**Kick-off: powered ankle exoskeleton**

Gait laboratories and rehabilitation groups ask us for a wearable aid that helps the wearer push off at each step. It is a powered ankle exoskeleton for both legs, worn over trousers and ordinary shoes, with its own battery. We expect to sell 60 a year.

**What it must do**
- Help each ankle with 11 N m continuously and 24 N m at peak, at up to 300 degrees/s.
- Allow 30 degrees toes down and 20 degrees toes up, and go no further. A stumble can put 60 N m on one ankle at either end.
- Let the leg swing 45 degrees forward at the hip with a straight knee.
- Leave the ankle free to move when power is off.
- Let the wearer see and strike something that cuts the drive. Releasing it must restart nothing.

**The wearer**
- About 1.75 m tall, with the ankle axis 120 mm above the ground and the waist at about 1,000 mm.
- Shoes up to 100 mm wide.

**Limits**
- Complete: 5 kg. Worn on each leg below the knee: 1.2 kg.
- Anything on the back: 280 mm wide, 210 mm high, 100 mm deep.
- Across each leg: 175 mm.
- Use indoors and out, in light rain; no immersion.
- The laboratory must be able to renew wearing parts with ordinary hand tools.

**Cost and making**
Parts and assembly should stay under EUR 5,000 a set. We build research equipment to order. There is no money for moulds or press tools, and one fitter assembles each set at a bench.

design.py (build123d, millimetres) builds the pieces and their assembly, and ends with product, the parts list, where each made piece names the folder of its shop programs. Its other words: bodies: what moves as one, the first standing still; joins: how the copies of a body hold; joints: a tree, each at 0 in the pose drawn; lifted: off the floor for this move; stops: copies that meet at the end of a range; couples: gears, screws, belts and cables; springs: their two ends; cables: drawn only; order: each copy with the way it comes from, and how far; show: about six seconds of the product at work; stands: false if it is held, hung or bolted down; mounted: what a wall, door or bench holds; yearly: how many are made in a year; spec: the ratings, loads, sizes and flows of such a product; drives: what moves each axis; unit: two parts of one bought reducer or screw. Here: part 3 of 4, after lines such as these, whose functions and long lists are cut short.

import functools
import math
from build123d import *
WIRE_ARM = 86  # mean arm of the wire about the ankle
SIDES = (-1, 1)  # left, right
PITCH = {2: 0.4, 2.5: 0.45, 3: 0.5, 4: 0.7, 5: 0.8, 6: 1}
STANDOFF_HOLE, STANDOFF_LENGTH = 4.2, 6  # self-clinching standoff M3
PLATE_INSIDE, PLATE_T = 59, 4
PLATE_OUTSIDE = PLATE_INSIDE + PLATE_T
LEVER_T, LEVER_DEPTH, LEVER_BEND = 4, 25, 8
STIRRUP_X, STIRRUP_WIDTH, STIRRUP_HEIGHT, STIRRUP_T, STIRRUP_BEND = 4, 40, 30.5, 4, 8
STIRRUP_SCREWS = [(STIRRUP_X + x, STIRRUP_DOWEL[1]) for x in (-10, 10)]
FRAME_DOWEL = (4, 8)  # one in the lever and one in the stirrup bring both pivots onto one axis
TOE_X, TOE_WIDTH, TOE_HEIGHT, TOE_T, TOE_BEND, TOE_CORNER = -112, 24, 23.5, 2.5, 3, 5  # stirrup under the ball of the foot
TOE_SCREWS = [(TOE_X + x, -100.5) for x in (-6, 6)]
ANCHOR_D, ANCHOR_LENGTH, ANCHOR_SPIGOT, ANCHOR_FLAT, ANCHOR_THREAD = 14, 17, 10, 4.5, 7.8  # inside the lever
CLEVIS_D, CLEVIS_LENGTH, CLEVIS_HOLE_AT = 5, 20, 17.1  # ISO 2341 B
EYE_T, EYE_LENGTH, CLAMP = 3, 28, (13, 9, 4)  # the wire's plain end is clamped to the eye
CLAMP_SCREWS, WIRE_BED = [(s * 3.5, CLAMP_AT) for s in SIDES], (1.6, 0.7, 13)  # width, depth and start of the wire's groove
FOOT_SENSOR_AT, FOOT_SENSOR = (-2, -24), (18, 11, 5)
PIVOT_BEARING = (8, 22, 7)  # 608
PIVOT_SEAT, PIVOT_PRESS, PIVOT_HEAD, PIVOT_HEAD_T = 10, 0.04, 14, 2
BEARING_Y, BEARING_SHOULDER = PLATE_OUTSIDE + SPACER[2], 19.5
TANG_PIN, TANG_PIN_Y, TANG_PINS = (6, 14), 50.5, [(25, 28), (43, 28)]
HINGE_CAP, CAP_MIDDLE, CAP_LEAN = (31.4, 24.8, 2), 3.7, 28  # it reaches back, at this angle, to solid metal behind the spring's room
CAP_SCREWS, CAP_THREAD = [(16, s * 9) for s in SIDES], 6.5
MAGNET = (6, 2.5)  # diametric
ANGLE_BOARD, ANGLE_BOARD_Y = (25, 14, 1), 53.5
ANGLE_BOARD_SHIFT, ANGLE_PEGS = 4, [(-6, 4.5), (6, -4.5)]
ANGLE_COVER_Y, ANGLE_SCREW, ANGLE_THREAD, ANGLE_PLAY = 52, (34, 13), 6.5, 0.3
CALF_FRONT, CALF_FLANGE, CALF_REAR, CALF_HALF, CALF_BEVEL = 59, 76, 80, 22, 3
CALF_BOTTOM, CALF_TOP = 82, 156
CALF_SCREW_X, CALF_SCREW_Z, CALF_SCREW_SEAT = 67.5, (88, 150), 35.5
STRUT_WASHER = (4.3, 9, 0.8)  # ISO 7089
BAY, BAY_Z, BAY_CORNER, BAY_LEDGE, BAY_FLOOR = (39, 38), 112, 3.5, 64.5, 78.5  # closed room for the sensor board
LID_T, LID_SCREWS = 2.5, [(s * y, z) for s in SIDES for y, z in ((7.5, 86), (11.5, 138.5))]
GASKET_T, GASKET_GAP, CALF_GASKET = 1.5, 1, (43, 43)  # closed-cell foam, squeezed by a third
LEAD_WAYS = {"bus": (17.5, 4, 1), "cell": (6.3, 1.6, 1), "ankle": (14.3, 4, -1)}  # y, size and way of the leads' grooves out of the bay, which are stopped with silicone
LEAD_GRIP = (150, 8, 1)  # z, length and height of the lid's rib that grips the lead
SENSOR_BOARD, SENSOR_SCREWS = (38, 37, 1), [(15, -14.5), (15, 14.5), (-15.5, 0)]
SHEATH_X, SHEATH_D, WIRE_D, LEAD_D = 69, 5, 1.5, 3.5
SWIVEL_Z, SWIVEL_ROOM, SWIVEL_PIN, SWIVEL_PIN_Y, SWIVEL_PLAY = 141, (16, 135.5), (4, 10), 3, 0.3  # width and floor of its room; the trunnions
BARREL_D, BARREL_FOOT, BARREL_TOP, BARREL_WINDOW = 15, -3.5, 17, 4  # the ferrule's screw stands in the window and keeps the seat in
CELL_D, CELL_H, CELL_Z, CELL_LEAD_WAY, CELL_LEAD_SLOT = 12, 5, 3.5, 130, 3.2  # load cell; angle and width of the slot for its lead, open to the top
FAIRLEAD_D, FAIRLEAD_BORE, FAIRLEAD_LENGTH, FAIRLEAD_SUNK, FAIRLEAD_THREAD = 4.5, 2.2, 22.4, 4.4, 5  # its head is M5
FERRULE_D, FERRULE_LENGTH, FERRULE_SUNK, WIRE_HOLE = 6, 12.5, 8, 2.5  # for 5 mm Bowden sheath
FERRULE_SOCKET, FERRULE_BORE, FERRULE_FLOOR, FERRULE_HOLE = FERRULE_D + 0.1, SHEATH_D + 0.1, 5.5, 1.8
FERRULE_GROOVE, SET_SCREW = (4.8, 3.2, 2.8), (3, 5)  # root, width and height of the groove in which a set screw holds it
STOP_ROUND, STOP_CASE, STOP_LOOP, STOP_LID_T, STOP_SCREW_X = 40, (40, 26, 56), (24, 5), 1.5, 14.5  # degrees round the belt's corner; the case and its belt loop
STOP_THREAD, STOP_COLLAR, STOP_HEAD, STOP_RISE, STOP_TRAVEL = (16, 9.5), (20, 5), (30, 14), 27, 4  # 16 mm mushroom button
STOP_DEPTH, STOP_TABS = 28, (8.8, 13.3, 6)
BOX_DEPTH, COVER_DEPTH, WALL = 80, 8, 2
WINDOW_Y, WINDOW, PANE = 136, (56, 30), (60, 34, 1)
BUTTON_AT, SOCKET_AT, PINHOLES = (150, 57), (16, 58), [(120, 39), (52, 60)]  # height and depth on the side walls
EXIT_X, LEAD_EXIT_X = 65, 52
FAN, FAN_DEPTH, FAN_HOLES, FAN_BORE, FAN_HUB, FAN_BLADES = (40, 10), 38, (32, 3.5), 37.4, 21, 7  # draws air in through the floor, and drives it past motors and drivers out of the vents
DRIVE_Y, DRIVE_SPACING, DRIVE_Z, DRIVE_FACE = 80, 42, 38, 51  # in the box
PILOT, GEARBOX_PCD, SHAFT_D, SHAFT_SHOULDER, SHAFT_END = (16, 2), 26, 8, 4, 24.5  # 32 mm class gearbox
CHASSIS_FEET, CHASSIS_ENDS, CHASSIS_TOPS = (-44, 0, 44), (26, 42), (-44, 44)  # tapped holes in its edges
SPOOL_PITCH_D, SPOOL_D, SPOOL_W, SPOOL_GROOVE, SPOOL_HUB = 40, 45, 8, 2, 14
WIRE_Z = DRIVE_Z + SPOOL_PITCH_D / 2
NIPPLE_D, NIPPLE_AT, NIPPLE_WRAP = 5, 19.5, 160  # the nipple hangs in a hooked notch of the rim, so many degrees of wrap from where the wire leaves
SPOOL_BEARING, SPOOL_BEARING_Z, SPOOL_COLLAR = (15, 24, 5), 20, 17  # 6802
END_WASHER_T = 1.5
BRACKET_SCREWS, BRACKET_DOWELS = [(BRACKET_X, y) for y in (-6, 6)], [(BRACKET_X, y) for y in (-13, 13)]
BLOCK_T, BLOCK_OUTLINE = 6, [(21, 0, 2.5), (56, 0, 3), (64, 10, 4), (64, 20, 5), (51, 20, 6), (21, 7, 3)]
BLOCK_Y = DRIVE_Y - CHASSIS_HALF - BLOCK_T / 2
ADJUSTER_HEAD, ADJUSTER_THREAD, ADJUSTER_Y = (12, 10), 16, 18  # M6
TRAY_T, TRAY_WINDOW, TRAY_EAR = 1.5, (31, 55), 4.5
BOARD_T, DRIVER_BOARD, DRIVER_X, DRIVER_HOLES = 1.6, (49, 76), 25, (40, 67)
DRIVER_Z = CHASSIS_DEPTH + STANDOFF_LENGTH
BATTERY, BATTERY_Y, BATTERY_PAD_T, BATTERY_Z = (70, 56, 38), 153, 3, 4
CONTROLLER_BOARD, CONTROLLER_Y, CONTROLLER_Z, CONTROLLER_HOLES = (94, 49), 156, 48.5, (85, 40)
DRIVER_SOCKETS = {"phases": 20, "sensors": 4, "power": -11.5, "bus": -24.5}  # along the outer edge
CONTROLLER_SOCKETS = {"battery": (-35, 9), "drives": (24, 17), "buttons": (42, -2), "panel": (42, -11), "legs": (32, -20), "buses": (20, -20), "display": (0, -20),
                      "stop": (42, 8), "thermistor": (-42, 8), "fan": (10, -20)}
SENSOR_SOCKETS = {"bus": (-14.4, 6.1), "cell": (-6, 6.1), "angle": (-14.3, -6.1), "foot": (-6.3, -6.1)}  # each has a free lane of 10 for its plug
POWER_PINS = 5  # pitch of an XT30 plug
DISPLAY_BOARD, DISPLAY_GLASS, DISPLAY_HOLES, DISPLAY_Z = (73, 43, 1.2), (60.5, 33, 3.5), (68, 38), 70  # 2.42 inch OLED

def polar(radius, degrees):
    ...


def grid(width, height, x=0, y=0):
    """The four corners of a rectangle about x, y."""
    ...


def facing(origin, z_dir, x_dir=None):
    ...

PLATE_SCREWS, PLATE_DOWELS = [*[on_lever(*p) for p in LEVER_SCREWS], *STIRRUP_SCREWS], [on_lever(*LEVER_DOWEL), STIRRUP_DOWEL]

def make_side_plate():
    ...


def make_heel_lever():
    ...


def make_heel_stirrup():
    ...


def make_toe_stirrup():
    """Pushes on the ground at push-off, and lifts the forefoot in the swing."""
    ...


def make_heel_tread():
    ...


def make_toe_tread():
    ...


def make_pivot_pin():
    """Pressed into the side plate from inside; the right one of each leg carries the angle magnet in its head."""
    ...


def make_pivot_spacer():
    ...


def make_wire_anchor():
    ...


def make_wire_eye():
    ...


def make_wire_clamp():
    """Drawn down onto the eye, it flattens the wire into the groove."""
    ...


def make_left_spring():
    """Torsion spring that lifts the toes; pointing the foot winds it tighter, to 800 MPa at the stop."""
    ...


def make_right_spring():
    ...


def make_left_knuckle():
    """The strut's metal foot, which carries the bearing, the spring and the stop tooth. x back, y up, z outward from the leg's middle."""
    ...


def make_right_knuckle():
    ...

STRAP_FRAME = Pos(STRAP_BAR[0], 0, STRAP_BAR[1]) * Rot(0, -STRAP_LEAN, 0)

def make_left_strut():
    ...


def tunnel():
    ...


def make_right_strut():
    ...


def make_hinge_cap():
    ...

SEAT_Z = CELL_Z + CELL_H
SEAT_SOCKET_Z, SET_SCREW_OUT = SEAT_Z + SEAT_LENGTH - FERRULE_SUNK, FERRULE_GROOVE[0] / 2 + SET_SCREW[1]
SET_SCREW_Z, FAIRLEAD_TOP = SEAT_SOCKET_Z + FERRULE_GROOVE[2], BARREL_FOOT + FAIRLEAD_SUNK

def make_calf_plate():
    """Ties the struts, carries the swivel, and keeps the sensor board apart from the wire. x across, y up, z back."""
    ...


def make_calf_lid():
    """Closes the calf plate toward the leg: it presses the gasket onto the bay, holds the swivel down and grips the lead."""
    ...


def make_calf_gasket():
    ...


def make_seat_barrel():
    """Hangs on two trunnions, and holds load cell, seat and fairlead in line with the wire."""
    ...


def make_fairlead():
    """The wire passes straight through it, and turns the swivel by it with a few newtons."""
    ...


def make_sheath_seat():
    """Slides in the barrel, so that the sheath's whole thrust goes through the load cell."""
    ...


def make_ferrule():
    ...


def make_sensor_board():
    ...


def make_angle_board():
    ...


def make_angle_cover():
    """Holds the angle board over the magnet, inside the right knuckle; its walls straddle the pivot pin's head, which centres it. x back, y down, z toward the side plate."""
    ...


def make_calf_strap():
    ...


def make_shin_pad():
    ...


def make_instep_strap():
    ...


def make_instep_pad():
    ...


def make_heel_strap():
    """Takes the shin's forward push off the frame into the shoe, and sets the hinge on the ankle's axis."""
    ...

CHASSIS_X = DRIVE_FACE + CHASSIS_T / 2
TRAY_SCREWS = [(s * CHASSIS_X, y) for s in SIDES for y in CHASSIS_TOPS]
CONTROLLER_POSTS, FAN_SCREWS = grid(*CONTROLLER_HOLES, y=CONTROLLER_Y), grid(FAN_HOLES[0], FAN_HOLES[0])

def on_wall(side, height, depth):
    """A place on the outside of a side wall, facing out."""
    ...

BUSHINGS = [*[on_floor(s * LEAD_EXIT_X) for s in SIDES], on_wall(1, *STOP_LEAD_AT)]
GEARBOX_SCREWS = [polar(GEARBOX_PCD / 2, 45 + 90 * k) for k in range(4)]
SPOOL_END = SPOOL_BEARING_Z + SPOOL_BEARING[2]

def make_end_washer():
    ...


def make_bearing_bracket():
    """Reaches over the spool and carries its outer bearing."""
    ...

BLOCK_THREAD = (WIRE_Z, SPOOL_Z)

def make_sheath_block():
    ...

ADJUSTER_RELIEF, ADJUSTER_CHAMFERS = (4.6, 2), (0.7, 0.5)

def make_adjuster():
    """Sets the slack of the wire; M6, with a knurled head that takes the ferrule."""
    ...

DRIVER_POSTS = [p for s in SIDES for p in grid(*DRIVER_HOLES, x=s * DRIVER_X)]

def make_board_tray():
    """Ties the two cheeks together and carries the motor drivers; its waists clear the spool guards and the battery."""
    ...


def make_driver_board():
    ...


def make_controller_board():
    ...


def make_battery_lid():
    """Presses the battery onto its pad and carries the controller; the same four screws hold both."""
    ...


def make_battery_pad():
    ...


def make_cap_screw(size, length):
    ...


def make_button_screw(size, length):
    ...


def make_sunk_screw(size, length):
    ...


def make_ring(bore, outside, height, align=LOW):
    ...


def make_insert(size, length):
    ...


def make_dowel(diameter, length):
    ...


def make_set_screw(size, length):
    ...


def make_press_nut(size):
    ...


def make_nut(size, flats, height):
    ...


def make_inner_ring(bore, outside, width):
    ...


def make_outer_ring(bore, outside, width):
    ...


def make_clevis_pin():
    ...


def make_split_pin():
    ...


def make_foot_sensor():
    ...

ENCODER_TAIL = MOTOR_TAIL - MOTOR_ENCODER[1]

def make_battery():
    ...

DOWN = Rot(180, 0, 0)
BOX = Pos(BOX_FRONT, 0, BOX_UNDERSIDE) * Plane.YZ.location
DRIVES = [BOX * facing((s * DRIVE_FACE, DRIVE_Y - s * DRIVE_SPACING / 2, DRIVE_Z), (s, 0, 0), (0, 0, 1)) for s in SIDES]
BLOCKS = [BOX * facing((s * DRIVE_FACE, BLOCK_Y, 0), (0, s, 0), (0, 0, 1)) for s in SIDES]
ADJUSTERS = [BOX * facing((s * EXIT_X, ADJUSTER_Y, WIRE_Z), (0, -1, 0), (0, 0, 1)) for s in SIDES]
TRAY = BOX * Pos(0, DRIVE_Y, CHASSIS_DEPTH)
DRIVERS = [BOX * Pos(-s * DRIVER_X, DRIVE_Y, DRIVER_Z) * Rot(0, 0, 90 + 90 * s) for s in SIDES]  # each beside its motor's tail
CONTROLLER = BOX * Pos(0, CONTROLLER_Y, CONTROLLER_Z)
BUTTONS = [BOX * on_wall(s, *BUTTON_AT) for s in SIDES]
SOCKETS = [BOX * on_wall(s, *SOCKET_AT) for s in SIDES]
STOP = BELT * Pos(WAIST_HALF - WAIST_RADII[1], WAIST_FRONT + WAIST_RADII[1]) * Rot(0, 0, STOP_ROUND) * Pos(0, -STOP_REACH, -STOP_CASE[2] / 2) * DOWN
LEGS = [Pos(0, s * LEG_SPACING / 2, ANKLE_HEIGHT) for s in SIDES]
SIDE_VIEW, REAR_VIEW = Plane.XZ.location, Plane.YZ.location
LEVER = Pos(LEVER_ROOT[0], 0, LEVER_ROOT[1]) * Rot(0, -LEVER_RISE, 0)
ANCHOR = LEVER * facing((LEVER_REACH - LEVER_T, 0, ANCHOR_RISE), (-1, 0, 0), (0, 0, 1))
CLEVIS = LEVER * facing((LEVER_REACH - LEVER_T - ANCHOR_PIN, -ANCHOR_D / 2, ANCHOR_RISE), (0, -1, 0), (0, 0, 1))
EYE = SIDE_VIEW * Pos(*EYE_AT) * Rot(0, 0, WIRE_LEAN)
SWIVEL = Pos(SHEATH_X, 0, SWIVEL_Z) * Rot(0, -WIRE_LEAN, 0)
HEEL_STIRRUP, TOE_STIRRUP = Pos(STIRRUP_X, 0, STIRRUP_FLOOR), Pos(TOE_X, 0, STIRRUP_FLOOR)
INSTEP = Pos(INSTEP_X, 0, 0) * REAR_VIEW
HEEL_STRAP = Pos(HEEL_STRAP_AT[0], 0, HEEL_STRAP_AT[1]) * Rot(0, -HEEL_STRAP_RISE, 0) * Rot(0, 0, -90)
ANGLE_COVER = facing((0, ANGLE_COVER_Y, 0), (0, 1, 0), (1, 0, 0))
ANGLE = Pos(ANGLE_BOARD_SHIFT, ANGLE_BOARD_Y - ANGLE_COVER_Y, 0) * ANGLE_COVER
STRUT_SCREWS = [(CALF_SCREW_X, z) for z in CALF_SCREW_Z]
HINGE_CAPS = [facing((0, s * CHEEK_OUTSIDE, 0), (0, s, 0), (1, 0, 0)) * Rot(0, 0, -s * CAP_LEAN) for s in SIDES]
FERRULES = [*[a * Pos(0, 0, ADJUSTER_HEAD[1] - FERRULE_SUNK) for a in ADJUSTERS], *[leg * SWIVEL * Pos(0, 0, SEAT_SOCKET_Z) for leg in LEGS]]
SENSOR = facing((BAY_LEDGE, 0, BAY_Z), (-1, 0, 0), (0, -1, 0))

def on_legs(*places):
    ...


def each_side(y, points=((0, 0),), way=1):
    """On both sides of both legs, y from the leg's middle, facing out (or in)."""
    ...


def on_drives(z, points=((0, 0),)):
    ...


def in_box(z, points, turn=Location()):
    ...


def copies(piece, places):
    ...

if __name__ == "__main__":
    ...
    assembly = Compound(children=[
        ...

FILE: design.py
        *copies(make_bearing_bracket(), DRIVES),  # Bearing bracket
        *copies(make_cap_screw(3, 25), on_drives(SPOOL_END, BRACKET_SCREWS)),  # Bracket screw
        *copies(make_inner_ring(*SPOOL_BEARING), on_drives(SPOOL_BEARING_Z)),  # Spool bearing inner
        *copies(make_outer_ring(*SPOOL_BEARING), on_drives(SPOOL_BEARING_Z)),  # Spool bearing outer
        *copies(make_end_washer(), on_drives(SPOOL_END)),  # End washer
        *copies(make_button_screw(3, 8), on_drives(SPOOL_END + END_WASHER_T)),  # End screw
        *copies(make_sheath_block(), BLOCKS),  # Sheath block
        *copies(make_cap_screw(3, 12), [BOX * facing((s * CHASSIS_X, BLOCK_Y - BLOCK_T / 2, z), (0, -1, 0)) for s in SIDES for z in CHASSIS_ENDS]),  # Block screw
        *copies(make_adjuster(), ADJUSTERS),  # Adjuster
        *copies(make_nut(6, 10, 3), [BOX * facing((s * EXIT_X, BLOCK_Y - BLOCK_T / 2, WIRE_Z), (0, -1, 0)) for s in SIDES]),  # Lock nut
        *copies(make_ferrule(), FERRULES),  # Ferrule

        *copies(make_set_screw(*SET_SCREW), [f * facing((s * SET_SCREW_OUT, 0, FERRULE_GROOVE[2]), (s, 0, 0)) for f, s in zip(FERRULES, (1, 1, -1, -1))]),  # Ferrule screw
        TRAY * make_board_tray(),  # Board tray-1
        *copies(make_ring(3, STANDOFF_HOLE, STANDOFF_LENGTH), [TRAY * Pos(*p) for p in DRIVER_POSTS]),  # Standoff
        *copies(make_button_screw(3, 8), [TRAY * Pos(*p, TRAY_T) for p in TRAY_SCREWS]),  # Tray screw
        *copies(make_driver_board(), DRIVERS),  # Driver board
        *copies(make_button_screw(3, 6), [TRAY * Pos(*p, STANDOFF_LENGTH + BOARD_T) for p in DRIVER_POSTS]),  # Driver screw
        BOX * Pos(0, BATTERY_Y, WALL) * make_battery_pad(),  # Battery pad-1
        BOX * Pos(0, BATTERY_Y, BATTERY_Z + BATTERY[2] / 2) * make_battery(),  # Battery-1
        BOX * make_battery_lid(),  # Battery lid-1
        CONTROLLER * make_controller_board(),  # Controller board-1
        *copies(make_button_screw(3, 12), in_box(CONTROLLER_Z + BOARD_T, CONTROLLER_POSTS)),  # Controller screw
        *copies(make_left_strut(), LEGS),  # Left strut
        *copies(make_right_strut(), LEGS),  # Right strut
        *copies(make_left_knuckle(), each_side(0)[0::2]),  # Left knuckle
        *copies(make_right_knuckle(), each_side(0)[1::2]),  # Right knuckle
        *copies(make_dowel(*TANG_PIN), each_side(TANG_PIN_Y, TANG_PINS)),  # Tang pin
        *copies(make_calf_plate(), on_legs(REAR_VIEW)),  # Calf plate
        *copies(make_insert(4, 6), each_side(CALF_HALF, STRUT_SCREWS)),  # Strut insert
        *copies(make_ring(*STRUT_WASHER), each_side(CALF_SCREW_SEAT, STRUT_SCREWS)),  # Strut washer
        *copies(make_cap_screw(4, 20), each_side(CALF_SCREW_SEAT + STRUT_WASHER[2], STRUT_SCREWS)),  # Strut screw
        *copies(make_seat_barrel(), on_legs(SWIVEL)),  # Seat barrel
        *copies(make_ring(3, CELL_D - 0.2, CELL_H), on_legs(SWIVEL * Pos(0, 0, CELL_Z))),  # Load cell
        *copies(make_sheath_seat(), on_legs(SWIVEL * Pos(0, 0, SEAT_Z))),  # Sheath seat
        *copies(make_dowel(*SWIVEL_PIN), each_side(SWIVEL_PIN_Y, [(SHEATH_X, SWIVEL_Z)])),  # Seat pin
        *copies(make_fairlead(), on_legs(SWIVEL * Pos(0, 0, FAIRLEAD_TOP))),  # Fairlead
        *copies(make_insert(2, 3), on_legs(*[SENSOR * Pos(*p) for p in SENSOR_SCREWS])),  # Sensor insert
        *copies(make_sensor_board(), on_legs(SENSOR)),  # Sensor board
        *copies(make_cap_screw(2, 4), on_legs(*[SENSOR * Pos(*p, SENSOR_BOARD[2]) for p in SENSOR_SCREWS])),  # Sensor screw
        *copies(make_insert(2.5, 4), on_legs(*[REAR_VIEW * Pos(*p, CALF_FRONT) * DOWN for p in LID_SCREWS])),  # Lid insert
        *copies(make_calf_lid(), on_legs(REAR_VIEW * Pos(0, 0, CALF_FRONT))),  # Calf lid
        *copies(make_calf_gasket(), on_legs(REAR_VIEW * Pos(0, BAY_Z, CALF_FRONT - GASKET_GAP))),  # Calf gasket
        *copies(make_sunk_screw(2.5, 8), on_legs(*[REAR_VIEW * Pos(*p, CALF_FRONT - GASKET_GAP - LID_T) * DOWN for p in LID_SCREWS])),  # Lid screw
        *copies(make_calf_strap(), on_legs(STRAP_FRAME)),  # Calf strap
        *copies(make_shin_pad(), on_legs(STRAP_FRAME)),  # Shin pad
        *copies(make_outer_ring(*PIVOT_BEARING), each_side(BEARING_Y)),  # Pivot bearing outer
        *copies(make_inner_ring(*PIVOT_BEARING), each_side(BEARING_Y)),  # Pivot bearing inner
        *copies(make_pivot_spacer(), each_side(PLATE_OUTSIDE)),  # Pivot spacer
        *copies(make_button_screw(5, 8), each_side(BEARING_Y + PIVOT_BEARING[2])),  # Pivot screw
        *copies(make_hinge_cap(), on_legs(*HINGE_CAPS)),  # Hinge cap
        *copies(make_button_screw(3, 8), on_legs(*[cap * Pos(*p, HINGE_CAP[2]) for cap in HINGE_CAPS for p in CAP_SCREWS])),  # Hinge screw
        *copies(make_left_spring(), each_side(PLATE_INSIDE)[0::2]),  # Left spring
        *copies(make_right_spring(), each_side(PLATE_INSIDE)[1::2]),  # Right spring
        *copies(make_angle_cover(), on_legs(ANGLE_COVER)),  # Angle cover
        *copies(make_angle_board(), on_legs(ANGLE)),  # Angle board
        *copies(make_button_screw(3, 8), each_side(ANGLE_COVER_Y, [ANGLE_SCREW], -1)[1::2]),  # Angle screw
        *copies(make_side_plate(), on_legs(*[Pos(0, s * (PLATE_INSIDE + PLATE_T / 2), 0) * SIDE_VIEW for s in SIDES])),  # Side plate
        *copies(make_pivot_pin(), each_side(PLATE_INSIDE)),  # Pivot pin
        *copies(make_dowel(*FRAME_DOWEL), each_side(PLATE_INSIDE, PLATE_DOWELS)),  # Frame dowel
        *copies(make_dowel(*MAGNET), each_side(PLATE_INSIDE - PIVOT_HEAD_T)[1::2]),  # Angle magnet
        *copies(make_foot_sensor(), each_side(PLATE_INSIDE, [FOOT_SENSOR_AT], -1)[1::2]),  # Foot sensor
        *copies(make_heel_lever(), on_legs(LEVER)),  # Heel lever
        *copies(make_button_screw(4, 10), each_side(PLATE_OUTSIDE + LEVER_T, PLATE_SCREWS[:4])),  # Lever screw
        *copies(make_heel_stirrup(), on_legs(HEEL_STIRRUP)),  # Heel stirrup
        *copies(make_heel_tread(), on_legs(HEEL_STIRRUP)),  # Heel tread
        *copies(make_sunk_screw(4, 10), each_side(PLATE_OUTSIDE + STIRRUP_T, STIRRUP_SCREWS)),  # Stirrup screw
        *copies(make_toe_stirrup(), on_legs(TOE_STIRRUP)),  # Toe stirrup
        *copies(make_toe_tread(), on_legs(TOE_STIRRUP)),  # Toe tread
        *copies(make_press_nut(3), each_side(PLATE_INSIDE - TOE_T, TOE_SCREWS, -1)),  # Toe nut
        *copies(make_button_screw(3, 8), each_side(PLATE_OUTSIDE, TOE_SCREWS)),  # Toe screw
        *copies(make_instep_strap(), on_legs(INSTEP)),  # Instep strap
        *copies(make_instep_pad(), on_legs(INSTEP)),  # Instep pad
        *copies(make_heel_strap(), on_legs(HEEL_STRAP)),  # Heel strap
        *copies(make_wire_anchor(), on_legs(ANCHOR)),  # Wire anchor
        *copies(make_ring(6.4, 12, 1.6), on_legs(ANCHOR * Pos(0, 0, -LEVER_T) * DOWN)),  # Anchor washer
        *copies(make_button_screw(6, 8), on_legs(ANCHOR * Pos(0, 0, -LEVER_T - 1.6) * DOWN)),  # Anchor screw
        *copies(make_wire_eye(), on_legs(EYE)),  # Wire eye
        *copies(make_wire_clamp(), on_legs(EYE * Pos(0, 0, EYE_T / 2))),  # Wire clamp
        *copies(make_button_screw(3, 8), on_legs(*[EYE * Pos(*p, EYE_T / 2 + CLAMP[2]) for p in CLAMP_SCREWS])),  # Clamp screw
        *copies(make_clevis_pin(), on_legs(CLEVIS)),  # Clevis pin
        *copies(make_ring(5.3, 10, 1), on_legs(CLEVIS * Pos(0, 0, -ANCHOR_D - 1))),  # Clevis washer
        *copies(make_split_pin(), on_legs(CLEVIS * facing((0, 0, -CLEVIS_HOLE_AT), (0, 1, 0), (1, 0, 0)))),  # Split pin
    ])


# ======== Product

METAL, PAINT, BLACK = "#9a9dab anodised aluminium", "#9a9dab paint", "black plastic"
GEARMOTOR = "brushless servo gearmotor 30 mm, 24 V 200 W 15 A peak, 3.3 V Hall sensors and encoder, with planetary gearbox 32 mm 53:1"
BUTTON = "panel push button 12 mm, latching, flush, 2 A"
EMERGENCY_STOP = "emergency stop button 16 mm, 30 mm head, twist release, 2 NC"
AXIAL_FAN = "axial fan 40 x 40 x 10, 5 V, 11 m3/h"
SERVICE_SOCKET = "M8 panel socket for USB, 4 poles, 30 V 3 A"
BELT_BUCKLE = "acetal belt buckle with side release, for 50 mm webbing"


def made(name, material, finish, **more):
    return {name: {"folder": name.lower().replace(" ", "_"), "material": material, "finish": finish, **more}}


def bought(name, what, **more):
    return {name: {"bought": what, **more}}


def thread(male, size, pitch, start, end):
    return {"male": male, "d": size, "pitch": pitch, "from": list(start), "to": list(end)}


def of(name, k, count=1):
    """The k-th set of count copies."""
    return [f"{name}-{k * count + n + 1}" for n in range(count)]


def at(place, x=0, y=0, z=0):
    return [round(v, 2) for v in (place * Pos(x, y, z)).position]


def through(body, place, *points):
    """Points of a cable, (x, y, z, and its direction there), given in the frame place."""
    return [[body, at(place, *p[:3]), [round(v, 3) for v in (Vector(at(place, *(Vector(p[3:]) * 100))) - place.position).normalized()]] for p in points]


PIECES = {
    **made("Back plate", "aluminium 5052-H32", METAL), **made("Back pad", "foam", "#7d808c plastic"), **made("Waist belt", "fabric", "#1f3d14 fabric"),
    **made("Housing", "PA12", PAINT), **made("Cover", "PA12", PAINT), **made("Window", "acrylic", "clear"),
    **made("Chassis cheek", "aluminium 6061-T6", METAL), **made("Spool", "aluminium 7075-T6", "#55585e anodised aluminium"), **made("Spool guard", "PA12", BLACK),
    **made("Bearing bracket", "aluminium 6061-T6", METAL), **made("End washer", "stainless steel 304", "stainless steel"),
    **made("Sheath block", "aluminium 6061-T6", METAL, threads=[thread(False, 6, 1, (*BLOCK_THREAD, -BLOCK_T / 2), (*BLOCK_THREAD, BLOCK_T / 2))]),
    **made("Adjuster", "brass C360", "brass", threads=[thread(True, 6, 1, (0, 0, -ADJUSTER_THREAD), (0, 0, -ADJUSTER_RELIEF[1]))]),
    **made("Ferrule", "brass C360", "brass"), **made("Board tray", "aluminium 5052-H32", "aluminium"),
    **made("Driver board", "FR4", "green"), **made("Controller board", "FR4", "green"), **made("Battery pad", "foam", BLACK), **made("Battery lid", "PA12", BLACK),
    **made("Left strut", "PA12", PAINT), **made("Right strut", "PA12", PAINT), **made("Calf plate", "PA12", PAINT), **made("Calf lid", "PA12", PAINT),
    **made("Sheath seat", "brass C360", "brass"), **made("Fairlead", "acetal (POM)", BLACK, threads=[thread(True, FAIRLEAD_THREAD, PITCH[FAIRLEAD_THREAD], (0, 0, 0), (0, 0, -FAIRLEAD_SUNK))]), **made("Sensor board", "FR4", "green"),
    **made("Calf strap", "fabric", "#3a3b40 fabric"), **made("Shin pad", "foam", "#55575f plastic"), **made("Instep strap", "fabric", "#3a3b40 fabric"),
    **made("Hinge cap", "aluminium 6061-T6", METAL), **made("Left spring", "stainless spring steel 301", "stainless steel"), **made("Right spring", "stainless spring steel 301", "stainless steel"),
    **made("Angle cover", "PA12", PAINT), **made("Angle board", "FR4", "green"), **made("Side plate", "aluminium 7075-T6", METAL),
    **made("Pivot pin", "stainless steel 303", "stainless steel"), **made("Heel lever", "aluminium 5052-H32", METAL), **made("Heel stirrup", "aluminium 5052-H32", METAL),
    **made("Wire anchor", "stainless steel 303", "stainless steel"), **made("Wire eye", "stainless steel 304", "stainless steel"), **made("Wire clamp", "stainless steel 304", "stainless steel"),
    **made("Left knuckle", "aluminium 7075-T6", METAL), **made("Right knuckle", "aluminium 7075-T6", METAL), **made("Pivot spacer", "stainless steel 303", "stainless steel"),
    **made("Seat barrel", "aluminium 6061-T6", METAL, threads=[thread(False, FAIRLEAD_THREAD, PITCH[FAIRLEAD_THREAD], (0, 0, BARREL_FOOT), (0, 0, FAIRLEAD_TOP))]), **made("Calf gasket", "foam", BLACK), **made("Toe stirrup", "aluminium 5052-H32", METAL),
    **made("Heel tread", "rubber", "black rubber"), **made("Toe tread", "rubber", "black rubber"), **made("Heel strap", "fabric", "#3a3b40 fabric"), **made("Instep pad", "foam", "#55575f plastic"),
    **made("Cover gasket", "foam", BLACK), **made("Vent mesh", "fabric", "#3a3b40 fabric"), **made("Stop case", "PA12", "yellow paint"), **made("Stop lid", "PA12", BLACK),
    **bought("Gearbox", GEARMOTOR, material="steel", finish="blackened steel", grams=135, threads=[thread(False, 3, 0.5, (*p, 0), (*p, -6)) for p in GEARBOX_SCREWS]),
    **bought("Gearbox shaft", GEARMOTOR, material="steel", finish="steel", grams=60, threads=[thread(False, 3, 0.5, (0, 0, SHAFT_END), (0, 0, SHAFT_END - 8))]),
    **bought("Motor stator", GEARMOTOR, material="steel", finish="stainless steel", grams=225), **bought("Motor rotor", GEARMOTOR, material="steel", finish="steel", grams=75),
    **bought("Motor encoder", GEARMOTOR, material="PBT-GF30", finish=BLACK, grams=10),
    **bought("Key", "parallel key DIN6885 A 2 x 2 x 16, steel C45", material="steel C45", finish="bright steel", grams=0.49),
    **bought("Battery", "lithium-ion battery pack 6S1P 18650, 22.2 V 3 Ah 20 A, with protection board, balancer and thermistor", material="PVC", finish="#2a5db0 plastic", grams=300),
    **bought("Display", "OLED display module 2.42 inch, I2C, 3.3 V 0.2 W", material="glass", finish="#b4b7c6 plastic", grams=18),
    **bought("Button body", BUTTON, material="stainless steel 304", finish="stainless steel", grams=5, threads=[thread(True, 12, 0.75, (0, 0, 0), (0, 0, -12))]),
    **bought("Power button", BUTTON, material="stainless steel 304", finish="stainless steel", grams=0.8), **bought("Start button", BUTTON, material="stainless steel 304", finish="stainless steel", grams=0.8),
    **bought("Button nut", BUTTON, material="nickel brass", finish="nickel", grams=1.1, threads=[thread(False, 12, 0.75, (0, 0, -WALL), (0, 0, -WALL - 3))]),
    **bought("Stop body", EMERGENCY_STOP, material="pa6", finish=BLACK, grams=5, threads=[thread(True, STOP_THREAD[0], 1, (0, 0, -STOP_THREAD[1]), (0, 0, -0.5))]),
    **bought("Stop button", EMERGENCY_STOP, material="pa6", finish="red plastic", grams=6), **bought("Stop contacts", EMERGENCY_STOP, material="pa6", finish="grey plastic", grams=5),
    **bought("Stop nut", EMERGENCY_STOP, material="pa6", finish="grey plastic", grams=1.5, threads=[thread(False, STOP_THREAD[0], 1, (0, 0, -WALL - 3.9), (0, 0, -WALL))]),
    **bought("Fan frame", AXIAL_FAN, material="PBT-GF30", finish=BLACK, grams=9.9), **bought("Fan rotor", AXIAL_FAN, material="PBT-GF30", finish="dark grey plastic", grams=6.8),
    **bought("Charge socket", "JACK 5.5x2.1", finish=BLACK), **bought("Charge socket nut", "ISO4035 M8x1"),
    **bought("Service socket", SERVICE_SOCKET, material="brass, nickel plated", finish="nickel", grams=6.3, threads=[thread(True, 10, 0.75, (0, 0, 0), (0, 0, -12))]),
    **bought("Service socket nut", SERVICE_SOCKET, material="brass, nickel plated", finish="nickel", grams=1, threads=[thread(False, 10, 0.75, (0, 0, 0), (0, 0, 2.5))]),
    **bought("Sheath grommet", "rubber grommet for an 8 mm hole, 8 x 5, 1.5 mm panel", material="rubber", finish="black rubber", grams=0.45, flexible=True),
    **bought("Lead bushing", "strain relief bushing, hole 8 x 7.3, round cord 3.8", material="pa6", finish=BLACK, grams=0.54),
    **bought("Buckle socket", BELT_BUCKLE, material="pom", finish=BLACK, grams=12.2), **bought("Buckle plug", BELT_BUCKLE, material="pom", finish=BLACK, grams=10.8),
    **bought("Load cell", "through-hole compression load cell 12 x 5, 500 N, 3.3 V", material="stainless steel 304", finish="stainless steel", grams=4),
    **bought("Foot sensor", "potted inertial sensor module, 6 axes, I2C, 3.3 V", material="epoxy", finish=BLACK, grams=2),
    **bought("Wire nipple", "barrel nipple 5 x 5, swaged on 1.5 mm wire rope", material="brass", finish="brass", grams=0.8),
    **bought("Clevis pin", "clevis pin ISO2341 B 5 x 20, 1.2 mm cross hole, zinc-plated", material="free-cutting steel", finish="zinc steel", grams=3.67),
    **bought("Split pin", "opened split pin ISO1234 1.2 x 8, in 5 mm pin, zinc-plated steel", material="mild steel", finish="zinc steel", flexible=True),
    **{name: {"bought": what} for what, names in {
        "BEARING 608": ["Pivot bearing inner", "Pivot bearing outer"], "BEARING 6802": ["Spool bearing inner", "Spool bearing outer"], "MAGNET 6x2.5": ["Angle magnet"],
        "INSERT M2x3": ["Display insert", "Sensor insert"], "INSERT M2.5x4": ["Lid insert"], "INSERT M3x5": ["Housing insert", "Stop insert"], "INSERT M4x6": ["Strut insert"],
        "CLINCH M3": ["Toe nut"], "STANDOFF M3x6": ["Standoff"], "ISO4026 M3x5": ["Ferrule screw"],
        "ISO10642 M2.5x8": ["Lid screw"], "ISO10642 M3x8": ["Housing screw"], "ISO10642 M3x10": ["Chassis screw", "Gearbox screw"], "ISO10642 M4x10": ["Stirrup screw"],
        "ISO7380 M3x6": ["Driver screw", "Stop screw"], "ISO7380 M3x8": ["Cover screw", "Guard screw", "End screw", "Tray screw", "Angle screw", "Toe screw", "Clamp screw", "Hinge screw"],
        "ISO7380 M3x12": ["Controller screw"], "ISO7380 M3x16": ["Fan screw"], "ISO7380 M4x10": ["Lever screw"], "ISO7380 M5x8": ["Pivot screw"], "ISO7380 M6x8": ["Anchor screw"],
        "ISO4762 M2x4": ["Display screw", "Sensor screw"], "ISO4762 M3x12": ["Block screw"], "ISO4762 M3x25": ["Bracket screw"], "ISO4762 M4x20": ["Strut screw"],
        "ISO2338 3x12": ["Bracket dowel"], "ISO2338 4x8": ["Frame dowel"], "ISO2338 4x10": ["Seat pin"], "ISO2338 6x14": ["Tang pin"],
        "ISO4032 M3": ["Fan nut"], "ISO4035 M6": ["Lock nut"], "ISO7089 M4": ["Strut washer"], "ISO7089 M5": ["Clevis washer"], "ISO7089 M6": ["Anchor washer"],
    }.items() for name in names},
}

NAMES = ("left", "right")
WORLD = Location()
SPOOL_RATIO, SWIVEL_RATIO = WIRE_ARM / (SPOOL_PITCH_D / 2), 0.08
WIRE_FORCE = 380  # N at the spool, at 15 A; with 85 % through the sheath, 24.7 N m on the shortest arm. The wire is a fine-stranded 7 x 49 rope of 1,600 N
UP, DOWNWARD, BACK, FRONT = [0, 0, 1], [0, 0, -1], [1, 0, 0], [-1, 0, 0]
# x, y, z of each sheath from the box to the calf; it is cut 920 long, for 45 degrees at the hip with a straight knee, and the lead 1,130, but both are drawn nearly taut
SHEATH_RUNS = [[(113, -86, 850), (101, -110, 700), (90, -122, 560), (79, -112, 420)], [(131, 64, 860), (119, 63, 700), (97, 70, 540), (78, 88, 400)]]


def free_run(points):
    """Points with the direction from the one before to the one after; the ends are plumb."""
    ways = [(0, 0, -1), *[tuple(Vector(b) - Vector(a)) for a, b in zip(points, points[2:])], (0, 0, -1)]
    return through("frame", WORLD, *[(*p, *w) for p, w in zip(points, ways)])


def cable(d, finish, *parts):
    return {"d": d, "finish": finish, "through": [point for part in parts for point in part]}


def leg_cables(k):
    s, side, leg = SIDES[k], NAMES[k], LEGS[k]
    swivel, eye, wire_y = leg * SWIVEL, leg * EYE, EYE_T / 2 - WIRE_BED[1] / 2
    run = free_run([at(BOX, s * EXIT_X, -6, WIRE_Z), *SHEATH_RUNS[k], at(swivel, z=70)])[:-1]
    spool = BOX * Pos(s * EXIT_X, DRIVE_Y - s * DRIVE_SPACING / 2, DRIVE_Z)
    wrap = [(0, *polar(SPOOL_PITCH_D / 2, a), 0, *polar(1, a + 90)) for a in (97 - NIPPLE_WRAP, 30, 60, 90)]
    lead_run = [(x - 3.4, y + 3.4 * (k == 0) - 3.4 * (k == 1 and z > 600) + 3.4 * (k == 1 and z < 450), z) for x, y, z in SHEATH_RUNS[k]]
    (bus_y, bus_size, _), (cell_y, cell_size, _), (ankle_y, ankle_size, _) = LEAD_WAYS.values()
    bus_x, cell_x, ankle_x, plug_x = CALF_FRONT + (bus_size + LEAD_GRIP[2]) / 2 - 0.2, CALF_FRONT + cell_size / 2, CALF_FRONT + ankle_size / 2, BAY_LEDGE - SENSOR_BOARD[2] - 1.8
    plugs = {name: (plug_x, -x, BAY_Z + y + math.copysign(2.5, y), 0, 0, -y) for name, (x, y) in SENSOR_SOCKETS.items()}
    bay_top, bay_bottom = BAY_Z + BAY[1] / 2, BAY_Z - BAY[1] / 2
    (leg_x, leg_y), plug_z = CONTROLLER_SOCKETS["legs"], CONTROLLER_Z + BOARD_T + 4
    up_strut = [[(*(tunnel() @ t + Vector(n, 0, 0)), *(tunnel() % t)) for t in (0.05, 0.3, 0.55, 0.75, 0.92)] for n in (-1, 1)]
    return [
        cable(WIRE_D, "stainless steel", through(f"{side} spool", spool, wrap[0]), through("frame", spool, *wrap[1:]), through("frame", BOX, (s * EXIT_X, BLOCK_Y + 8, WIRE_Z, 0, -1, 0)), run,
              through(f"{side} swivel", swivel, (0, 0, SEAT_SOCKET_Z + FERRULE_LENGTH, 0, 0, -1), (0, 0, FAIRLEAD_TOP - FAIRLEAD_LENGTH, 0, 0, -1)),
              through(f"{side} eye", eye, (0, EYE_LENGTH + 1, wire_y, 0, -1, 0), (0, WIRE_BED[2] + 3, wire_y, 0, -1, 0)), through(f"{side} foot", eye, (0, ANCHOR_D / 2 + 0.5, (EYE_T + WIRE_D) / 2, 0, -1, 0))),
        cable(SHEATH_D, "#84879a plastic", through("frame", FERRULES[k], (0, 0, FERRULE_FLOOR, 0, 0, 1)), run,
              through(f"{side} swivel", FERRULES[k + 2], (0, 0, FERRULE_LENGTH, 0, 0, -1), (0, 0, FERRULE_FLOOR, 0, 0, -1))),
        cable(LEAD_D, "#55575f plastic",
              through("frame", BOX, (s * leg_x, CONTROLLER_Y + leg_y, plug_z, 0, 0, 1), (s * (leg_x + 10), CONTROLLER_Y + leg_y - 3, plug_z + 9, s, -0.5, 0), (s * 53, 112, 62.3, 0, -1, 0), (s * 53, 26, 62.3, 0, -1, 0), (s * LEAD_EXIT_X, 5, WIRE_Z, 0, -1, 0)),
              free_run([at(BOX, s * LEAD_EXIT_X, -6, WIRE_Z), *lead_run, at(leg, bus_x, bus_y, CALF_TOP + 8)]), through("frame", leg, (bus_x, bus_y, bay_top + 1, 0, 0, -1), plugs["bus"])),
        cable(1.2, "black rubber", through(f"{side} swivel", swivel, *[(*polar(radius, CELL_LEAD_WAY), z, *polar(out, CELL_LEAD_WAY), -1) for radius, z, out in ((CELL_D / 2, CELL_Z + 3, 3), (BARREL_D / 2 + 1.6, CELL_Z - 1, 0))]),
              through("frame", leg, (cell_x, cell_y, SWIVEL_ROOM[1] + 0.5, 0, 0, -1), (cell_x, cell_y, bay_top - 1, 0, 0, -1), plugs["cell"])),
        cable(1.6, "black rubber", through("frame", leg, (ANGLE_BOARD_SHIFT + ANGLE_BOARD[0] / 2, ANGLE_BOARD_Y + 2.7, 0, 1, 0, 0), (22, ANGLE_BOARD_Y + 2.7, -0.5, 1, 0, -0.2), (28.5, 51, -1.5, 0.2, -1, 0.1), (26, 45.5, 7, -0.1, -0.1, 1), *up_strut[0],
                                           (ankle_x - 0.9, ankle_y + 0.9, CALF_BOTTOM + 2, 0, 0, 1), (ankle_x - 0.9, ankle_y + 0.9, bay_bottom, 0, 0, 1), plugs["angle"])),
        cable(1.6, "black rubber", through(f"{side} foot", leg, (FOOT_SENSOR_AT[0] + FOOT_SENSOR[0] / 2, PLATE_INSIDE - 3, FOOT_SENSOR_AT[1], 1, 0, 0), (22, PLATE_INSIDE - 7, FOOT_SENSOR_AT[1] - 1, 1, -0.4, 0.1)),
              through("frame", leg, *up_strut[1], (ankle_x + 0.9, ankle_y - 0.9, CALF_BOTTOM + 2, 0, 0, 1), (ankle_x + 0.9, ankle_y - 0.9, bay_bottom - 1, 0, 0, 1), plugs["foot"])),
    ]


def box_cables(s):
    """On the side s of the box: the driver there, the motor whose tail ends there, the button and the panel socket."""
    edge, top, tail = DRIVER_X + DRIVER_BOARD[0] / 2, DRIVER_Z + BOARD_T, -ENCODER_TAIL - DRIVE_FACE
    axis_y, where = DRIVE_Y + s * DRIVE_SPACING / 2, {name: DRIVE_Y + s * y for name, y in DRIVER_SOCKETS.items()}
    socket = {name: (s * x, CONTROLLER_Y + y) for name, (x, y) in CONTROLLER_SOCKETS.items()}
    face = CONTROLLER_Z + BOARD_T
    wall_button, wall_socket = BOX * on_wall(s, *BUTTON_AT), BOX * on_wall(s, *SOCKET_AT)
    power = [cable(2.2, colour, through("frame", BOX, (socket["drives"][0] + s * n * POWER_PINS / 2, socket["drives"][1], face + 10, 0, 0, 1), (socket["drives"][0] + s * (10 + n * 2.5), socket["drives"][1] - 6 + n * 1.5, 70.5, s, -0.9, 0),
                                        (s * (61 + n * 1.5), 128, 71.5, 0, -1, 0), (s * (61 + n * 1.5), where["power"] + 11, 71.5, 0, -1, 0), (s * edge, where["power"] - n * POWER_PINS / 2, top + 2.6, -s, 0, 0)))
             for n, colour in ((-1, "red rubber"), (1, "black rubber"))]
    return [
        *power,
        cable(3.5, "#d9b21e rubber", through("frame", BOX, (s * tail, axis_y + s * 4, DRIVE_Z + 2, s, 0, 0), (s * (tail + 14), axis_y + s * 2, DRIVE_Z + 15.5, 0, 0, 1), (s * tail, where["phases"], top + 2.6, -s, 0, 0), (s * (edge - 7), where["phases"], top + 2.6, -s, 0, 0))),
        cable(3, "grey rubber", through("frame", BOX, (s * tail, axis_y - s * 7, DRIVE_Z + 2, s, 0, 0), (s * (tail + 13), axis_y - s * 12, DRIVE_Z + 15, 0, 0, 1), (s * tail, where["sensors"], top + 2, -s, 0, 0), (s * edge, where["sensors"], top + 2, -s, 0, 0))),
        cable(2.5, "grey rubber", through("frame", BOX, (*socket["buses"], face + 4, 0, 0, 1), (socket["buses"][0] + s * 10, socket["buses"][1] + 4, face + 13.5, s, 0.4, 0), (s * 52, 140, 66.5, s, -0.3, 0.3), (s * 66.5, 122, 71, 0, -1, 0),
                                          (s * 66.5, where["bus"] + 12, 71, 0, -1, 0), (s * edge, where["bus"], top + 2, -s, 0, 0))),
        *[cable(1.2, colour, through("frame", BOX, (socket["buttons"][0], socket["buttons"][1] + n, face + 6, 0, 0, 1), (s * 47.5, socket["buttons"][1] - 2 + n, face + 12 + n, s, -0.6, 0), (s * 49.5, 143, 59 + 2 * n, -s * 0.3, -1, -0.3)),
                through("frame", wall_button, (2.5 * n, 0, -22, 0, 0, 1))) for n, colour in ((-1, "black rubber"), (1, "red rubber"))],
        cable(2, "black rubber", through("frame", wall_socket, (0, 0, -12.5 + s * 0.5, 0, 0, -1)),
              through("frame", BOX, (s * 75, 31, 58, 0, 1, 0), (s * 75, 112, 58, 0, 1, 0), (s * 56, 132, 65, -s, 0.6, 0.2), (*socket["panel"], face + 6, 0, 0, -1))),
    ]


def on_controller(name, height, across=0, up=0):
    x, y = CONTROLLER_SOCKETS[name]
    return x + across, CONTROLLER_Y + y + up, CONTROLLER_Z + BOARD_T + height


STOP_SPLIT = 8 - STOP_CASE[2]
STOP_RUN = [*through("frame", BOX, (145, -4, -228, 0.55, 0, 0.85), (157, 17, -180, 0.05, 0.3, 1), (157.5, 24, -115, 0, 0, 1), (141, 23, -57, -0.55, -0.1, 0.83), (119, 6, -20, -0.4, -0.5, 0.8)),
            *through("frame", BOX * BUSHINGS[-1], (0, 0, 6, 0, 0, -1), (0, 0, -8, 0, 0, -1)),
            *through("frame", BOX, (73, 34, 16, 0.5, 1, 0.1), (90, 62, 22, 0, 1, 0.1), (90, 100, 26, -0.1, 1, 0.1), (73, 136, 32, -0.35, 1, 0.3), (64, 162, 55, 0, 0.25, 1), (*on_controller("stop", 16, 11), -1, 0, 0))]

# Supply rails
#   Battery 22.2 V (25.2 charged), 3 Ah, 20 A: two 16 AWG wires to controller J1, then the 15 A fuse F1. Its thermistor: J14.
#   Drive rail 22.2 V, 15 A peak (one leg pushes at a time): Q1 and Q3 in series on the controller, J2 and J3, two 16 AWG wires to J1 of each driver.
#   5 V, 1 A, of which 0.8 A at most is used: U2 on the controller, behind the power button (J4); a four-core lead (5 V, ground, CAN pair) from J7 and J8 to J1 of each sensor board.
#   12 V, 0.2 A for the gates: U6 on each driver, from the drive rail.
#   3.3 V: a linear regulator on the controller (0.42 A), on each driver and on each sensor board (0.1 A).
# Loads and sensors
#   Motor phases, 15 A peak: three-core cable to J2 of its driver. Hall sensors and encoder: eight-core cable to J3. There is no brake.
#   Drivers' commands: CAN from J9 and J10 of the controller to J4 of each driver. Fan, 5 V 0.18 A: J15.
#   Stop button: a four-core lead along the belt to J13. One contact opens Q1's gate circuit; the other clears the latch that holds Q3 on, and tells the controller.
#   Start button (J5): only switching it off and on again sets the latch, so that twisting the stop free restarts nothing.
#   Load cell, angle board and foot sensor: J2, J3 and J4 of the leg's sensor board. Display: J11. Charge socket: J6. Service socket (USB): J12.
#   Plugs are keyed by their number of ways, the spare ways left empty: on the controller the charge socket has 3, the display 5 and the stop 6; on each sensor board the 5 V lead has 5.
CABLES = [
    *leg_cables(0), *leg_cables(1), *box_cables(-1), *box_cables(1),
    *[cable(2.2, colour, through("frame", BOX, (-BATTERY[0] / 2, 165 + n * 1.5, 28, -1, 0, 0), (-53, 165 + n * 1.5, 43, 0, 0, 1), (-53, 165 + n * 2, 58, 0, 0, 1), (*on_controller("battery", 17.4, -9, n * POWER_PINS / 2), 1, 0, 0),
                                 (*on_controller("battery", 10, 0, n * POWER_PINS / 2), 0, 0, -1))) for n, colour in ((-1, "red rubber"), (1, "black rubber"))],
    cable(1.4, "white rubber", through("frame", BOX, (-BATTERY[0] / 2, 160, 32, -1, 0, 0), (-49, 160, 44, 0, 0, 1), (-49, 161, 55, 0, 0.2, 1), (*on_controller("thermistor", 10, -3.5, -0.5), 1, 0.3, 0), (*on_controller("thermistor", 4), 0, 0, -1))),
    *[cable(1.2, colour, through("frame", BOX, (FAN[0] / 2, WALL + FAN[1] - 1, FAN_DEPTH + n, 1, 0, 0), (30 + n, 22, 28, 0, 1, -1), (30 + n, 44, 14, 0, 1, 0), (30 + n, 104, 14, 0, 1, 0), (22 + n, 120, 30, -0.4, 0.1, 1),
                                 (11 + n, 126, 55, 0, 0.3, 1), (*on_controller("fan", 11, n, -4.5), 0, 1, 0), (*on_controller("fan", 4, n), 0, 0, -1))) for n, colour in ((-0.7, "red rubber"), (0.7, "black rubber"))],
    # the stop's lead has a core for each tab, and is held to the belt by hook-and-loop tabs
    cable(LEAD_D, "#55575f plastic", through("frame", STOP, (0, 0, STOP_SPLIT, 0, 0, -1), (0, 0, -STOP_CASE[2] - 7, 0, 0, -1)), STOP_RUN, through("frame", BOX, (*on_controller("stop", 4), 0, 0, -1))),
    *[cable(1.2, colour, through("frame", STOP, (x, y, -STOP_DEPTH - STOP_TABS[2] / 2, 0, 0, -1), (*core, STOP_SPLIT, 0, 0, -1)))
      for (x, y), core, colour in zip(grid(*STOP_TABS[:2]), grid(1.2, 1.2), ("red rubber", "black rubber", "white rubber", "blue rubber"))],
    # the display's lead lies in a loop, so that the cover lifts far enough to unplug it
    cable(1.6, "grey rubber", through("frame", BOX, (0, CONTROLLER_Y + CONTROLLER_SOCKETS["display"][1], CONTROLLER_Z + BOARD_T + 4, 0, 0, 1), (-9, 136, 63, -1, 0, 0), (-19, 138, 63, -1, 0.5, 0), (-26, 150, 63, 0, 1, 0),
                                       (-16, 163, 63, 1, 0, 0), (-7, 156, 62.5, 0.6, -1, 0), (0, WINDOW_Y + 16, DISPLAY_Z - DISPLAY_BOARD[2], 0, 0, 1))),
]


def put(names, way=None, travel=30, **more):
    return {"put": names, **({"from": list(way), "travel": travel} if way else {}), **more}


def group(name, *steps):
    return {"group": name, "steps": list(steps)}


def way_of(place, x=0, y=0, z=1):
    return through("", place, (0, 0, 0, x, y, z))[0][2]


def drive_steps(k):
    out = [0, SIDES[k], 0]
    one = lambda *names: [f"{name}-{k + 1}" for name in names]
    return [
        group(f"{NAMES[k]} adjuster", put(one("Adjuster")), put(one("Lock nut"), UP)),
        group(f"{NAMES[k]} drive", put(one("Gearbox", "Gearbox shaft", "Motor stator", "Motor rotor", "Motor encoder")), put(one("Key"), BACK), put(one("Chassis cheek"), out),
              put(of("Gearbox screw", k, 4), out), put(one("Spool"), out), put(one("Wire nipple"), out), put(one("Spool guard"), out), put(of("Guard screw", k, 2), out), put(of("Bracket dowel", k, 2), out),
              put(one("Bearing bracket"), out), put(of("Bracket screw", k, 2), out), put(one("Spool bearing inner", "Spool bearing outer"), out), put(one("End washer"), out), put(one("End screw"), out),
              put(one("Sheath block"), DOWNWARD), put(of("Block screw", k, 2), DOWNWARD), put([f"@{NAMES[k]} adjuster"], DOWNWARD)),
    ]


def moved(names, *path):
    """path: the moves that take it out, from its place."""
    return {"put": names, "path": [list(move) for move in path]}


def leg_steps(k):
    side, ways = NAMES[k], [[0, s, 0] for s in SIDES]
    one = lambda *names: [f"{name}-{k + 1}" for name in names]
    both = lambda name, count: [put(of(name, 2 * k + n, count), out) for n, out in enumerate(ways)]
    plates, struts, calf = [], [], []
    for n, (hand, out) in enumerate(zip(("Left", "Right"), ways)):
        j, inward = 2 * k + n, ways[1 - n]
        plates.append(group(f"{side} leg, plate {n + 1}", put(of("Side plate", j)), put(of("Pivot pin", j), inward), put(of("Frame dowel", j, 2), out),
                            *([put(one("Angle magnet"), inward), put(one("Foot sensor"), inward)] if n else [])))
        struts.append(group(f"{side} leg, strut {n + 1}", put(one(f"{hand} knuckle")), put(of("Pivot bearing outer", j) + of("Pivot bearing inner", j), out),
                            put(one(f"{hand} strut"), [1, 0, 1], 40), put(of("Tang pin", j, 2), inward)))
        calf.append([put(of("Pivot spacer", j), out), put(one(f"{hand} spring"), out), put([f"@{side} leg, strut {n + 1}"], out), put(of("Pivot screw", j), out), put(of("Hinge cap", j), out), put(of("Hinge screw", j, 2), out)])
    along, up_wire = way_of(LEVER, 1, 0, 0), way_of(SWIVEL)
    fixings = list(zip(both("Strut washer", 2), both("Strut screw", 2)))
    return [
        *plates, *struts,
        group(f"{side} angle sensor", put(one("Angle cover")), put(one("Angle board"), ways[1])),
        group(f"{side} anchor", put(one("Wire anchor")), put(one("Wire eye"), way_of(LEVER)), put(one("Clevis pin"), ways[0]), put(one("Clevis washer"), ways[1]), put(one("Split pin"), in_place="opened")),
        group(f"{side} lever", put(one("Heel lever")), put([f"@{side} anchor"], [-v for v in along]), put(one("Anchor washer"), along), put(one("Anchor screw"), along)),
        group(f"{side} heel stirrup", put(one("Heel stirrup")), put(one("Heel tread"), DOWNWARD)),
        group(f"{side} toe stirrup", put(one("Toe stirrup")), *[put(of("Toe nut", 2 * k + n, 2), ways[1 - n]) for n in (0, 1)], put(one("Toe tread"), DOWNWARD)),
        group(f"{side} swivel", put(one("Seat barrel")), put(one("Fairlead"), [-v for v in up_wire]), *both("Seat pin", 1), put(one("Load cell"), up_wire), put(one("Sheath seat"), up_wire)),
        group(f"{side} calf plate", put(one("Calf plate")), *both("Strut insert", 2), put(of("Lid insert", k, 4) + of("Sensor insert", k, 3), FRONT), put([f"@{side} swivel"], UP, 50),
              put(one("Sensor board"), FRONT), put(of("Sensor screw", k, 3), FRONT)),
        group(f"{side} lid", put(one("Calf lid")), put(one("Calf gasket"), BACK)),
        group(f"{side} leg", put([f"@{side} leg, plate 1"]), moved([f"@{side} heel stirrup"], (0, -10, 0), (0, 0, -50)), moved([f"@{side} lever"], (0, -10, 0), (60, 0, 20)),
              moved([f"@{side} leg, plate 2"], (0, -20, 0), (-200, 0, 100)), *both("Stirrup screw", 2), *both("Lever screw", 4), put([f"@{side} toe stirrup"], DOWNWARD), *both("Toe screw", 2),
              *calf[1], put([f"@{side} angle sensor"], ways[0]), put(one("Angle screw"), ways[0]), put([f"@{side} calf plate"], ways[0], 40), *fixings[1], *calf[0], *fixings[0],
              *[put(one(name), in_place="threaded") for name in ("Instep strap", "Heel strap", "Calf strap")], put(one("Instep pad"), FRONT, 80), put(one("Shin pad"), UP, 40)),
    ]


def cable_steps(k):
    """With the leg beside the box: the sheath goes in at both ends, the leads are plugged in and shut in, and the wire is clamped to length."""
    one = lambda name: [f"{name}-{k + 1}"]
    return [put([f"@{NAMES[k]} leg"], [0, SIDES[k], 0], 100), put(one("Ferrule"), DOWNWARD), put(one("Ferrule screw"), BACK), put(of("Ferrule", k + 2), way_of(SWIVEL)), put(of("Ferrule screw", k + 2), way_of(SWIVEL, -1, 0, 0)),
            put([f"@{NAMES[k]} lid"], FRONT), put(of("Lid screw", k, 4), FRONT), put(one("Wire clamp"), [0, -1, 0]), put(of("Clamp screw", k, 2), [0, -1, 0])]


# Each ferrule is crimped to its sheath. The wire has only the nipple: its plain end is pushed down through adjuster, sheath and swivel, so that a worn one is changed with a hexagon key.
# Each knuckle is offered 25 degrees toes-up, where its slot takes the free spring's heel 3.6 mm before the tooth reaches the horns, and is then turned back and pushed home; listed as one push
ORDER = [
    *drive_steps(0), *drive_steps(1),
    group("tray", put(["Board tray-1"]), put(of("Standoff", 0, 8), FRONT)),
    group("drive pack", put(["@left drive"]), put(["@right drive"], [0, 1, 0], 140), put(["@tray"], BACK), put(of("Tray screw", 0, 4), BACK), put(of("Driver board", 0, 2), BACK), put(of("Driver screw", 0, 8), BACK)),
    group("housing", put(["Housing-1"]), put(of("Housing insert", 0, 4), FRONT), put(of("Housing insert", 0, 14)[4:], BACK), put(of("Sheath grommet", 0, 2) + of("Lead bushing", 0, 2), DOWNWARD),
          put(["Lead bushing-3"], way_of(BOX * BUSHINGS[-1])), put(["Battery pad-1"], BACK, 80), put(["Fan frame-1", "Fan rotor-1"], BACK, 60), moved(of("Fan nut", 0, 4), (0, 0, 5), (3, 0, 0)), put(of("Fan screw", 0, 4), DOWNWARD)),
    group("cover", put(["Cover-1"]), put(of("Display insert", 0, 4), FRONT), put(["Window-1"], FRONT), put(["Display-1"], FRONT), put(of("Display screw", 0, 4), FRONT), put(["Vent mesh-1", "Cover gasket-1"], FRONT)),
    group("stop lid", put(["Stop lid-1"]), put(["Lead bushing-4"], DOWNWARD)),
    group("stop", put(["Stop case-1"]), put(of("Stop insert", 0, 2), DOWNWARD), put(["Stop body-1", "Stop button-1"], UP), put(["Stop nut-1"], DOWNWARD, 60), put(["Stop contacts-1"], DOWNWARD, 60),
          put(["@stop lid"], DOWNWARD), put(of("Stop screw", 0, 2), DOWNWARD)),
    *leg_steps(0), *leg_steps(1),
    put(["Back plate-1"]), put(["@housing"], BACK), put(of("Housing screw", 0, 4), FRONT), put(["@drive pack"], BACK, 90), put(of("Chassis screw", 0, 6), FRONT),
    put(["Battery-1"], BACK, 80), put(["Battery lid-1"], BACK, 40), put(["Controller board-1"], BACK), put(of("Controller screw", 0, 4), BACK),
    *[step for names, nut, place in ((["Button body-1", "Power button-1"], "Button nut-1", BUTTONS[0]), (["Button body-2", "Start button-1"], "Button nut-2", BUTTONS[1]),
                                     (["Charge socket-1"], "Charge socket nut-1", SOCKETS[0]), (["Service socket-1"], "Service socket nut-1", SOCKETS[1]))
      for step in (moved([nut], [0.5 * v for v in way_of(place, z=-1)], (40, 0, 0)), put(names, way_of(place)))],
    put(["Back pad-1"], FRONT), put(["Buckle socket-1", "Buckle plug-1"], FRONT), put(["@stop"], FRONT), put(["Waist belt-1"], in_place="threaded"),
    *cable_steps(0), *cable_steps(1), put(["@cover"], BACK), put(of("Cover screw", 0, 6), BACK),
]


def pairs(first, second, how):
    return [[a, b, how] for n, b in enumerate(second) for a in first[n * len(first) // len(second):(n + 1) * len(first) // len(second)]]


STRUTS, KNUCKLES = [[f"{hand} {piece}-{k + 1}" for k in (0, 1) for hand in ("Left", "Right")] for piece in ("strut", "knuckle")]
PLATES = of("Side plate", 0, 4)
# The screws of the drives and of the leg frames are fitted with medium thread locker.
JOINS = [
    ["Back pad-1", "Back plate-1", "glue"], ["Battery pad-1", "Housing-1", "glue"], *pairs(["Window-1", "Vent mesh-1", "Cover gasket-1"], ["Cover-1"], "glue"), *pairs(of("Calf gasket", 0, 2), of("Calf lid", 0, 2), "glue"),
    *pairs(KNUCKLES, STRUTS, "glue"), *pairs(of("Heel tread", 0, 2), of("Heel stirrup", 0, 2), "glue"), *pairs(of("Toe tread", 0, 2), of("Toe stirrup", 0, 2), "glue"),
    *pairs(of("Angle magnet", 0, 2), of("Pivot pin", 0, 4)[1::2], "glue"), *pairs(of("Foot sensor", 0, 2), PLATES[1::2], "glue"), *pairs(of("Angle board", 0, 2), of("Angle cover", 0, 2), "glue"),
    *pairs(of("Lead bushing", 0, 3), ["Housing-1"], "snap"), ["Lead bushing-4", "Stop lid-1", "snap"],
    *pairs(of("Shin pad", 0, 2), of("Calf strap", 0, 2), "sew"), *pairs(of("Instep pad", 0, 2), of("Instep strap", 0, 2), "glue"),
    *pairs(of("Standoff", 0, 8), ["Board tray-1"], "press"), *pairs(of("Bracket dowel", 0, 4), of("Chassis cheek", 0, 2), "press"),
    *pairs(of("Tang pin", 0, 8), KNUCKLES, "press"),
    *pairs(of("Pivot pin", 0, 4), PLATES, "press"), *pairs(of("Frame dowel", 0, 8), PLATES, "press"), *pairs(of("Toe nut", 0, 8), of("Toe stirrup", 0, 2), "press"),
    *pairs(of("Seat pin", 0, 4), of("Seat barrel", 0, 2), "press"),
    # The knurled inserts are melted into the nylon
    *pairs(of("Housing insert", 0, 14), ["Housing-1"], "press"), *pairs(of("Display insert", 0, 4), ["Cover-1"], "press"), *pairs(of("Stop insert", 0, 2), ["Stop case-1"], "press"),
    *[pair for name, count in (("Strut insert", 8), ("Lid insert", 8), ("Sensor insert", 6)) for pair in pairs(of(name, 0, count), of("Calf plate", 0, 2), "press")],
    # Belt and straps are neither sewn shut nor knotted: they go round their bars and close on themselves with hook and loop, set to the wearer
    ["Waist belt-1", "Buckle socket-1", "sew"], ["Waist belt-1", "Buckle plug-1", "sew"],
    *pairs(STRUTS, of("Calf strap", 0, 2), "tie"), *pairs(PLATES, of("Instep strap", 0, 2), "tie"), *pairs(PLATES, of("Heel strap", 0, 2), "tie"),
]
FOOT_PIECES = {"Side plate": 2, "Pivot pin": 2, "Frame dowel": 4, "Pivot spacer": 2, "Pivot bearing inner": 2, "Pivot screw": 2, "Angle magnet": 1, "Foot sensor": 1, "Heel lever": 1, "Lever screw": 8,
               "Heel stirrup": 1, "Heel tread": 1, "Stirrup screw": 4, "Toe stirrup": 1, "Toe tread": 1, "Toe nut": 4, "Toe screw": 4, "Instep strap": 1, "Instep pad": 1, "Heel strap": 1,
               "Wire anchor": 1, "Anchor washer": 1, "Anchor screw": 1, "Clevis pin": 1, "Clevis washer": 1, "Split pin": 1}
EYE_PIECES = {"Wire eye": 1, "Wire clamp": 1, "Clamp screw": 2}
SWIVEL_PIECES = {"Seat barrel": 1, "Seat pin": 2, "Fairlead": 1, "Load cell": 1, "Sheath seat": 1}
SPOOL_PIECES = ("Gearbox shaft", "Key", "Spool", "Wire nipple", "Spool bearing inner", "End washer", "End screw")
HEEL_UP = [0, -1, 0]


def each_leg(entries):
    return [entry for k, side in enumerate(NAMES) for entry in entries(k, side)]


def of_leg(pieces, k):
    return [name for piece, count in pieces.items() for name in of(piece, k, count)]


product = {
    "name": "Cable-driven powered ankle exoskeleton",
    "yearly": 60,
    "pieces": PIECES,
    "bodies": {"frame": ["Back plate-1"], "power button": ["Power button-1"], "start button": ["Start button-1"], "stop button": ["Stop button-1"], "fan": ["Fan rotor-1"], **dict(each_leg(lambda k, side: [
        (f"{side} foot", of_leg(FOOT_PIECES, k)), (f"{side} eye", of_leg(EYE_PIECES, k)), (f"{side} swivel", of_leg(SWIVEL_PIECES, k) + of("Ferrule", k + 2) + of("Ferrule screw", k + 2)),
        (f"{side} spool", [f"{piece}-{k + 1}" for piece in SPOOL_PIECES]), (f"{side} rotor", of("Motor rotor", k))]))},
    "joins": JOINS,
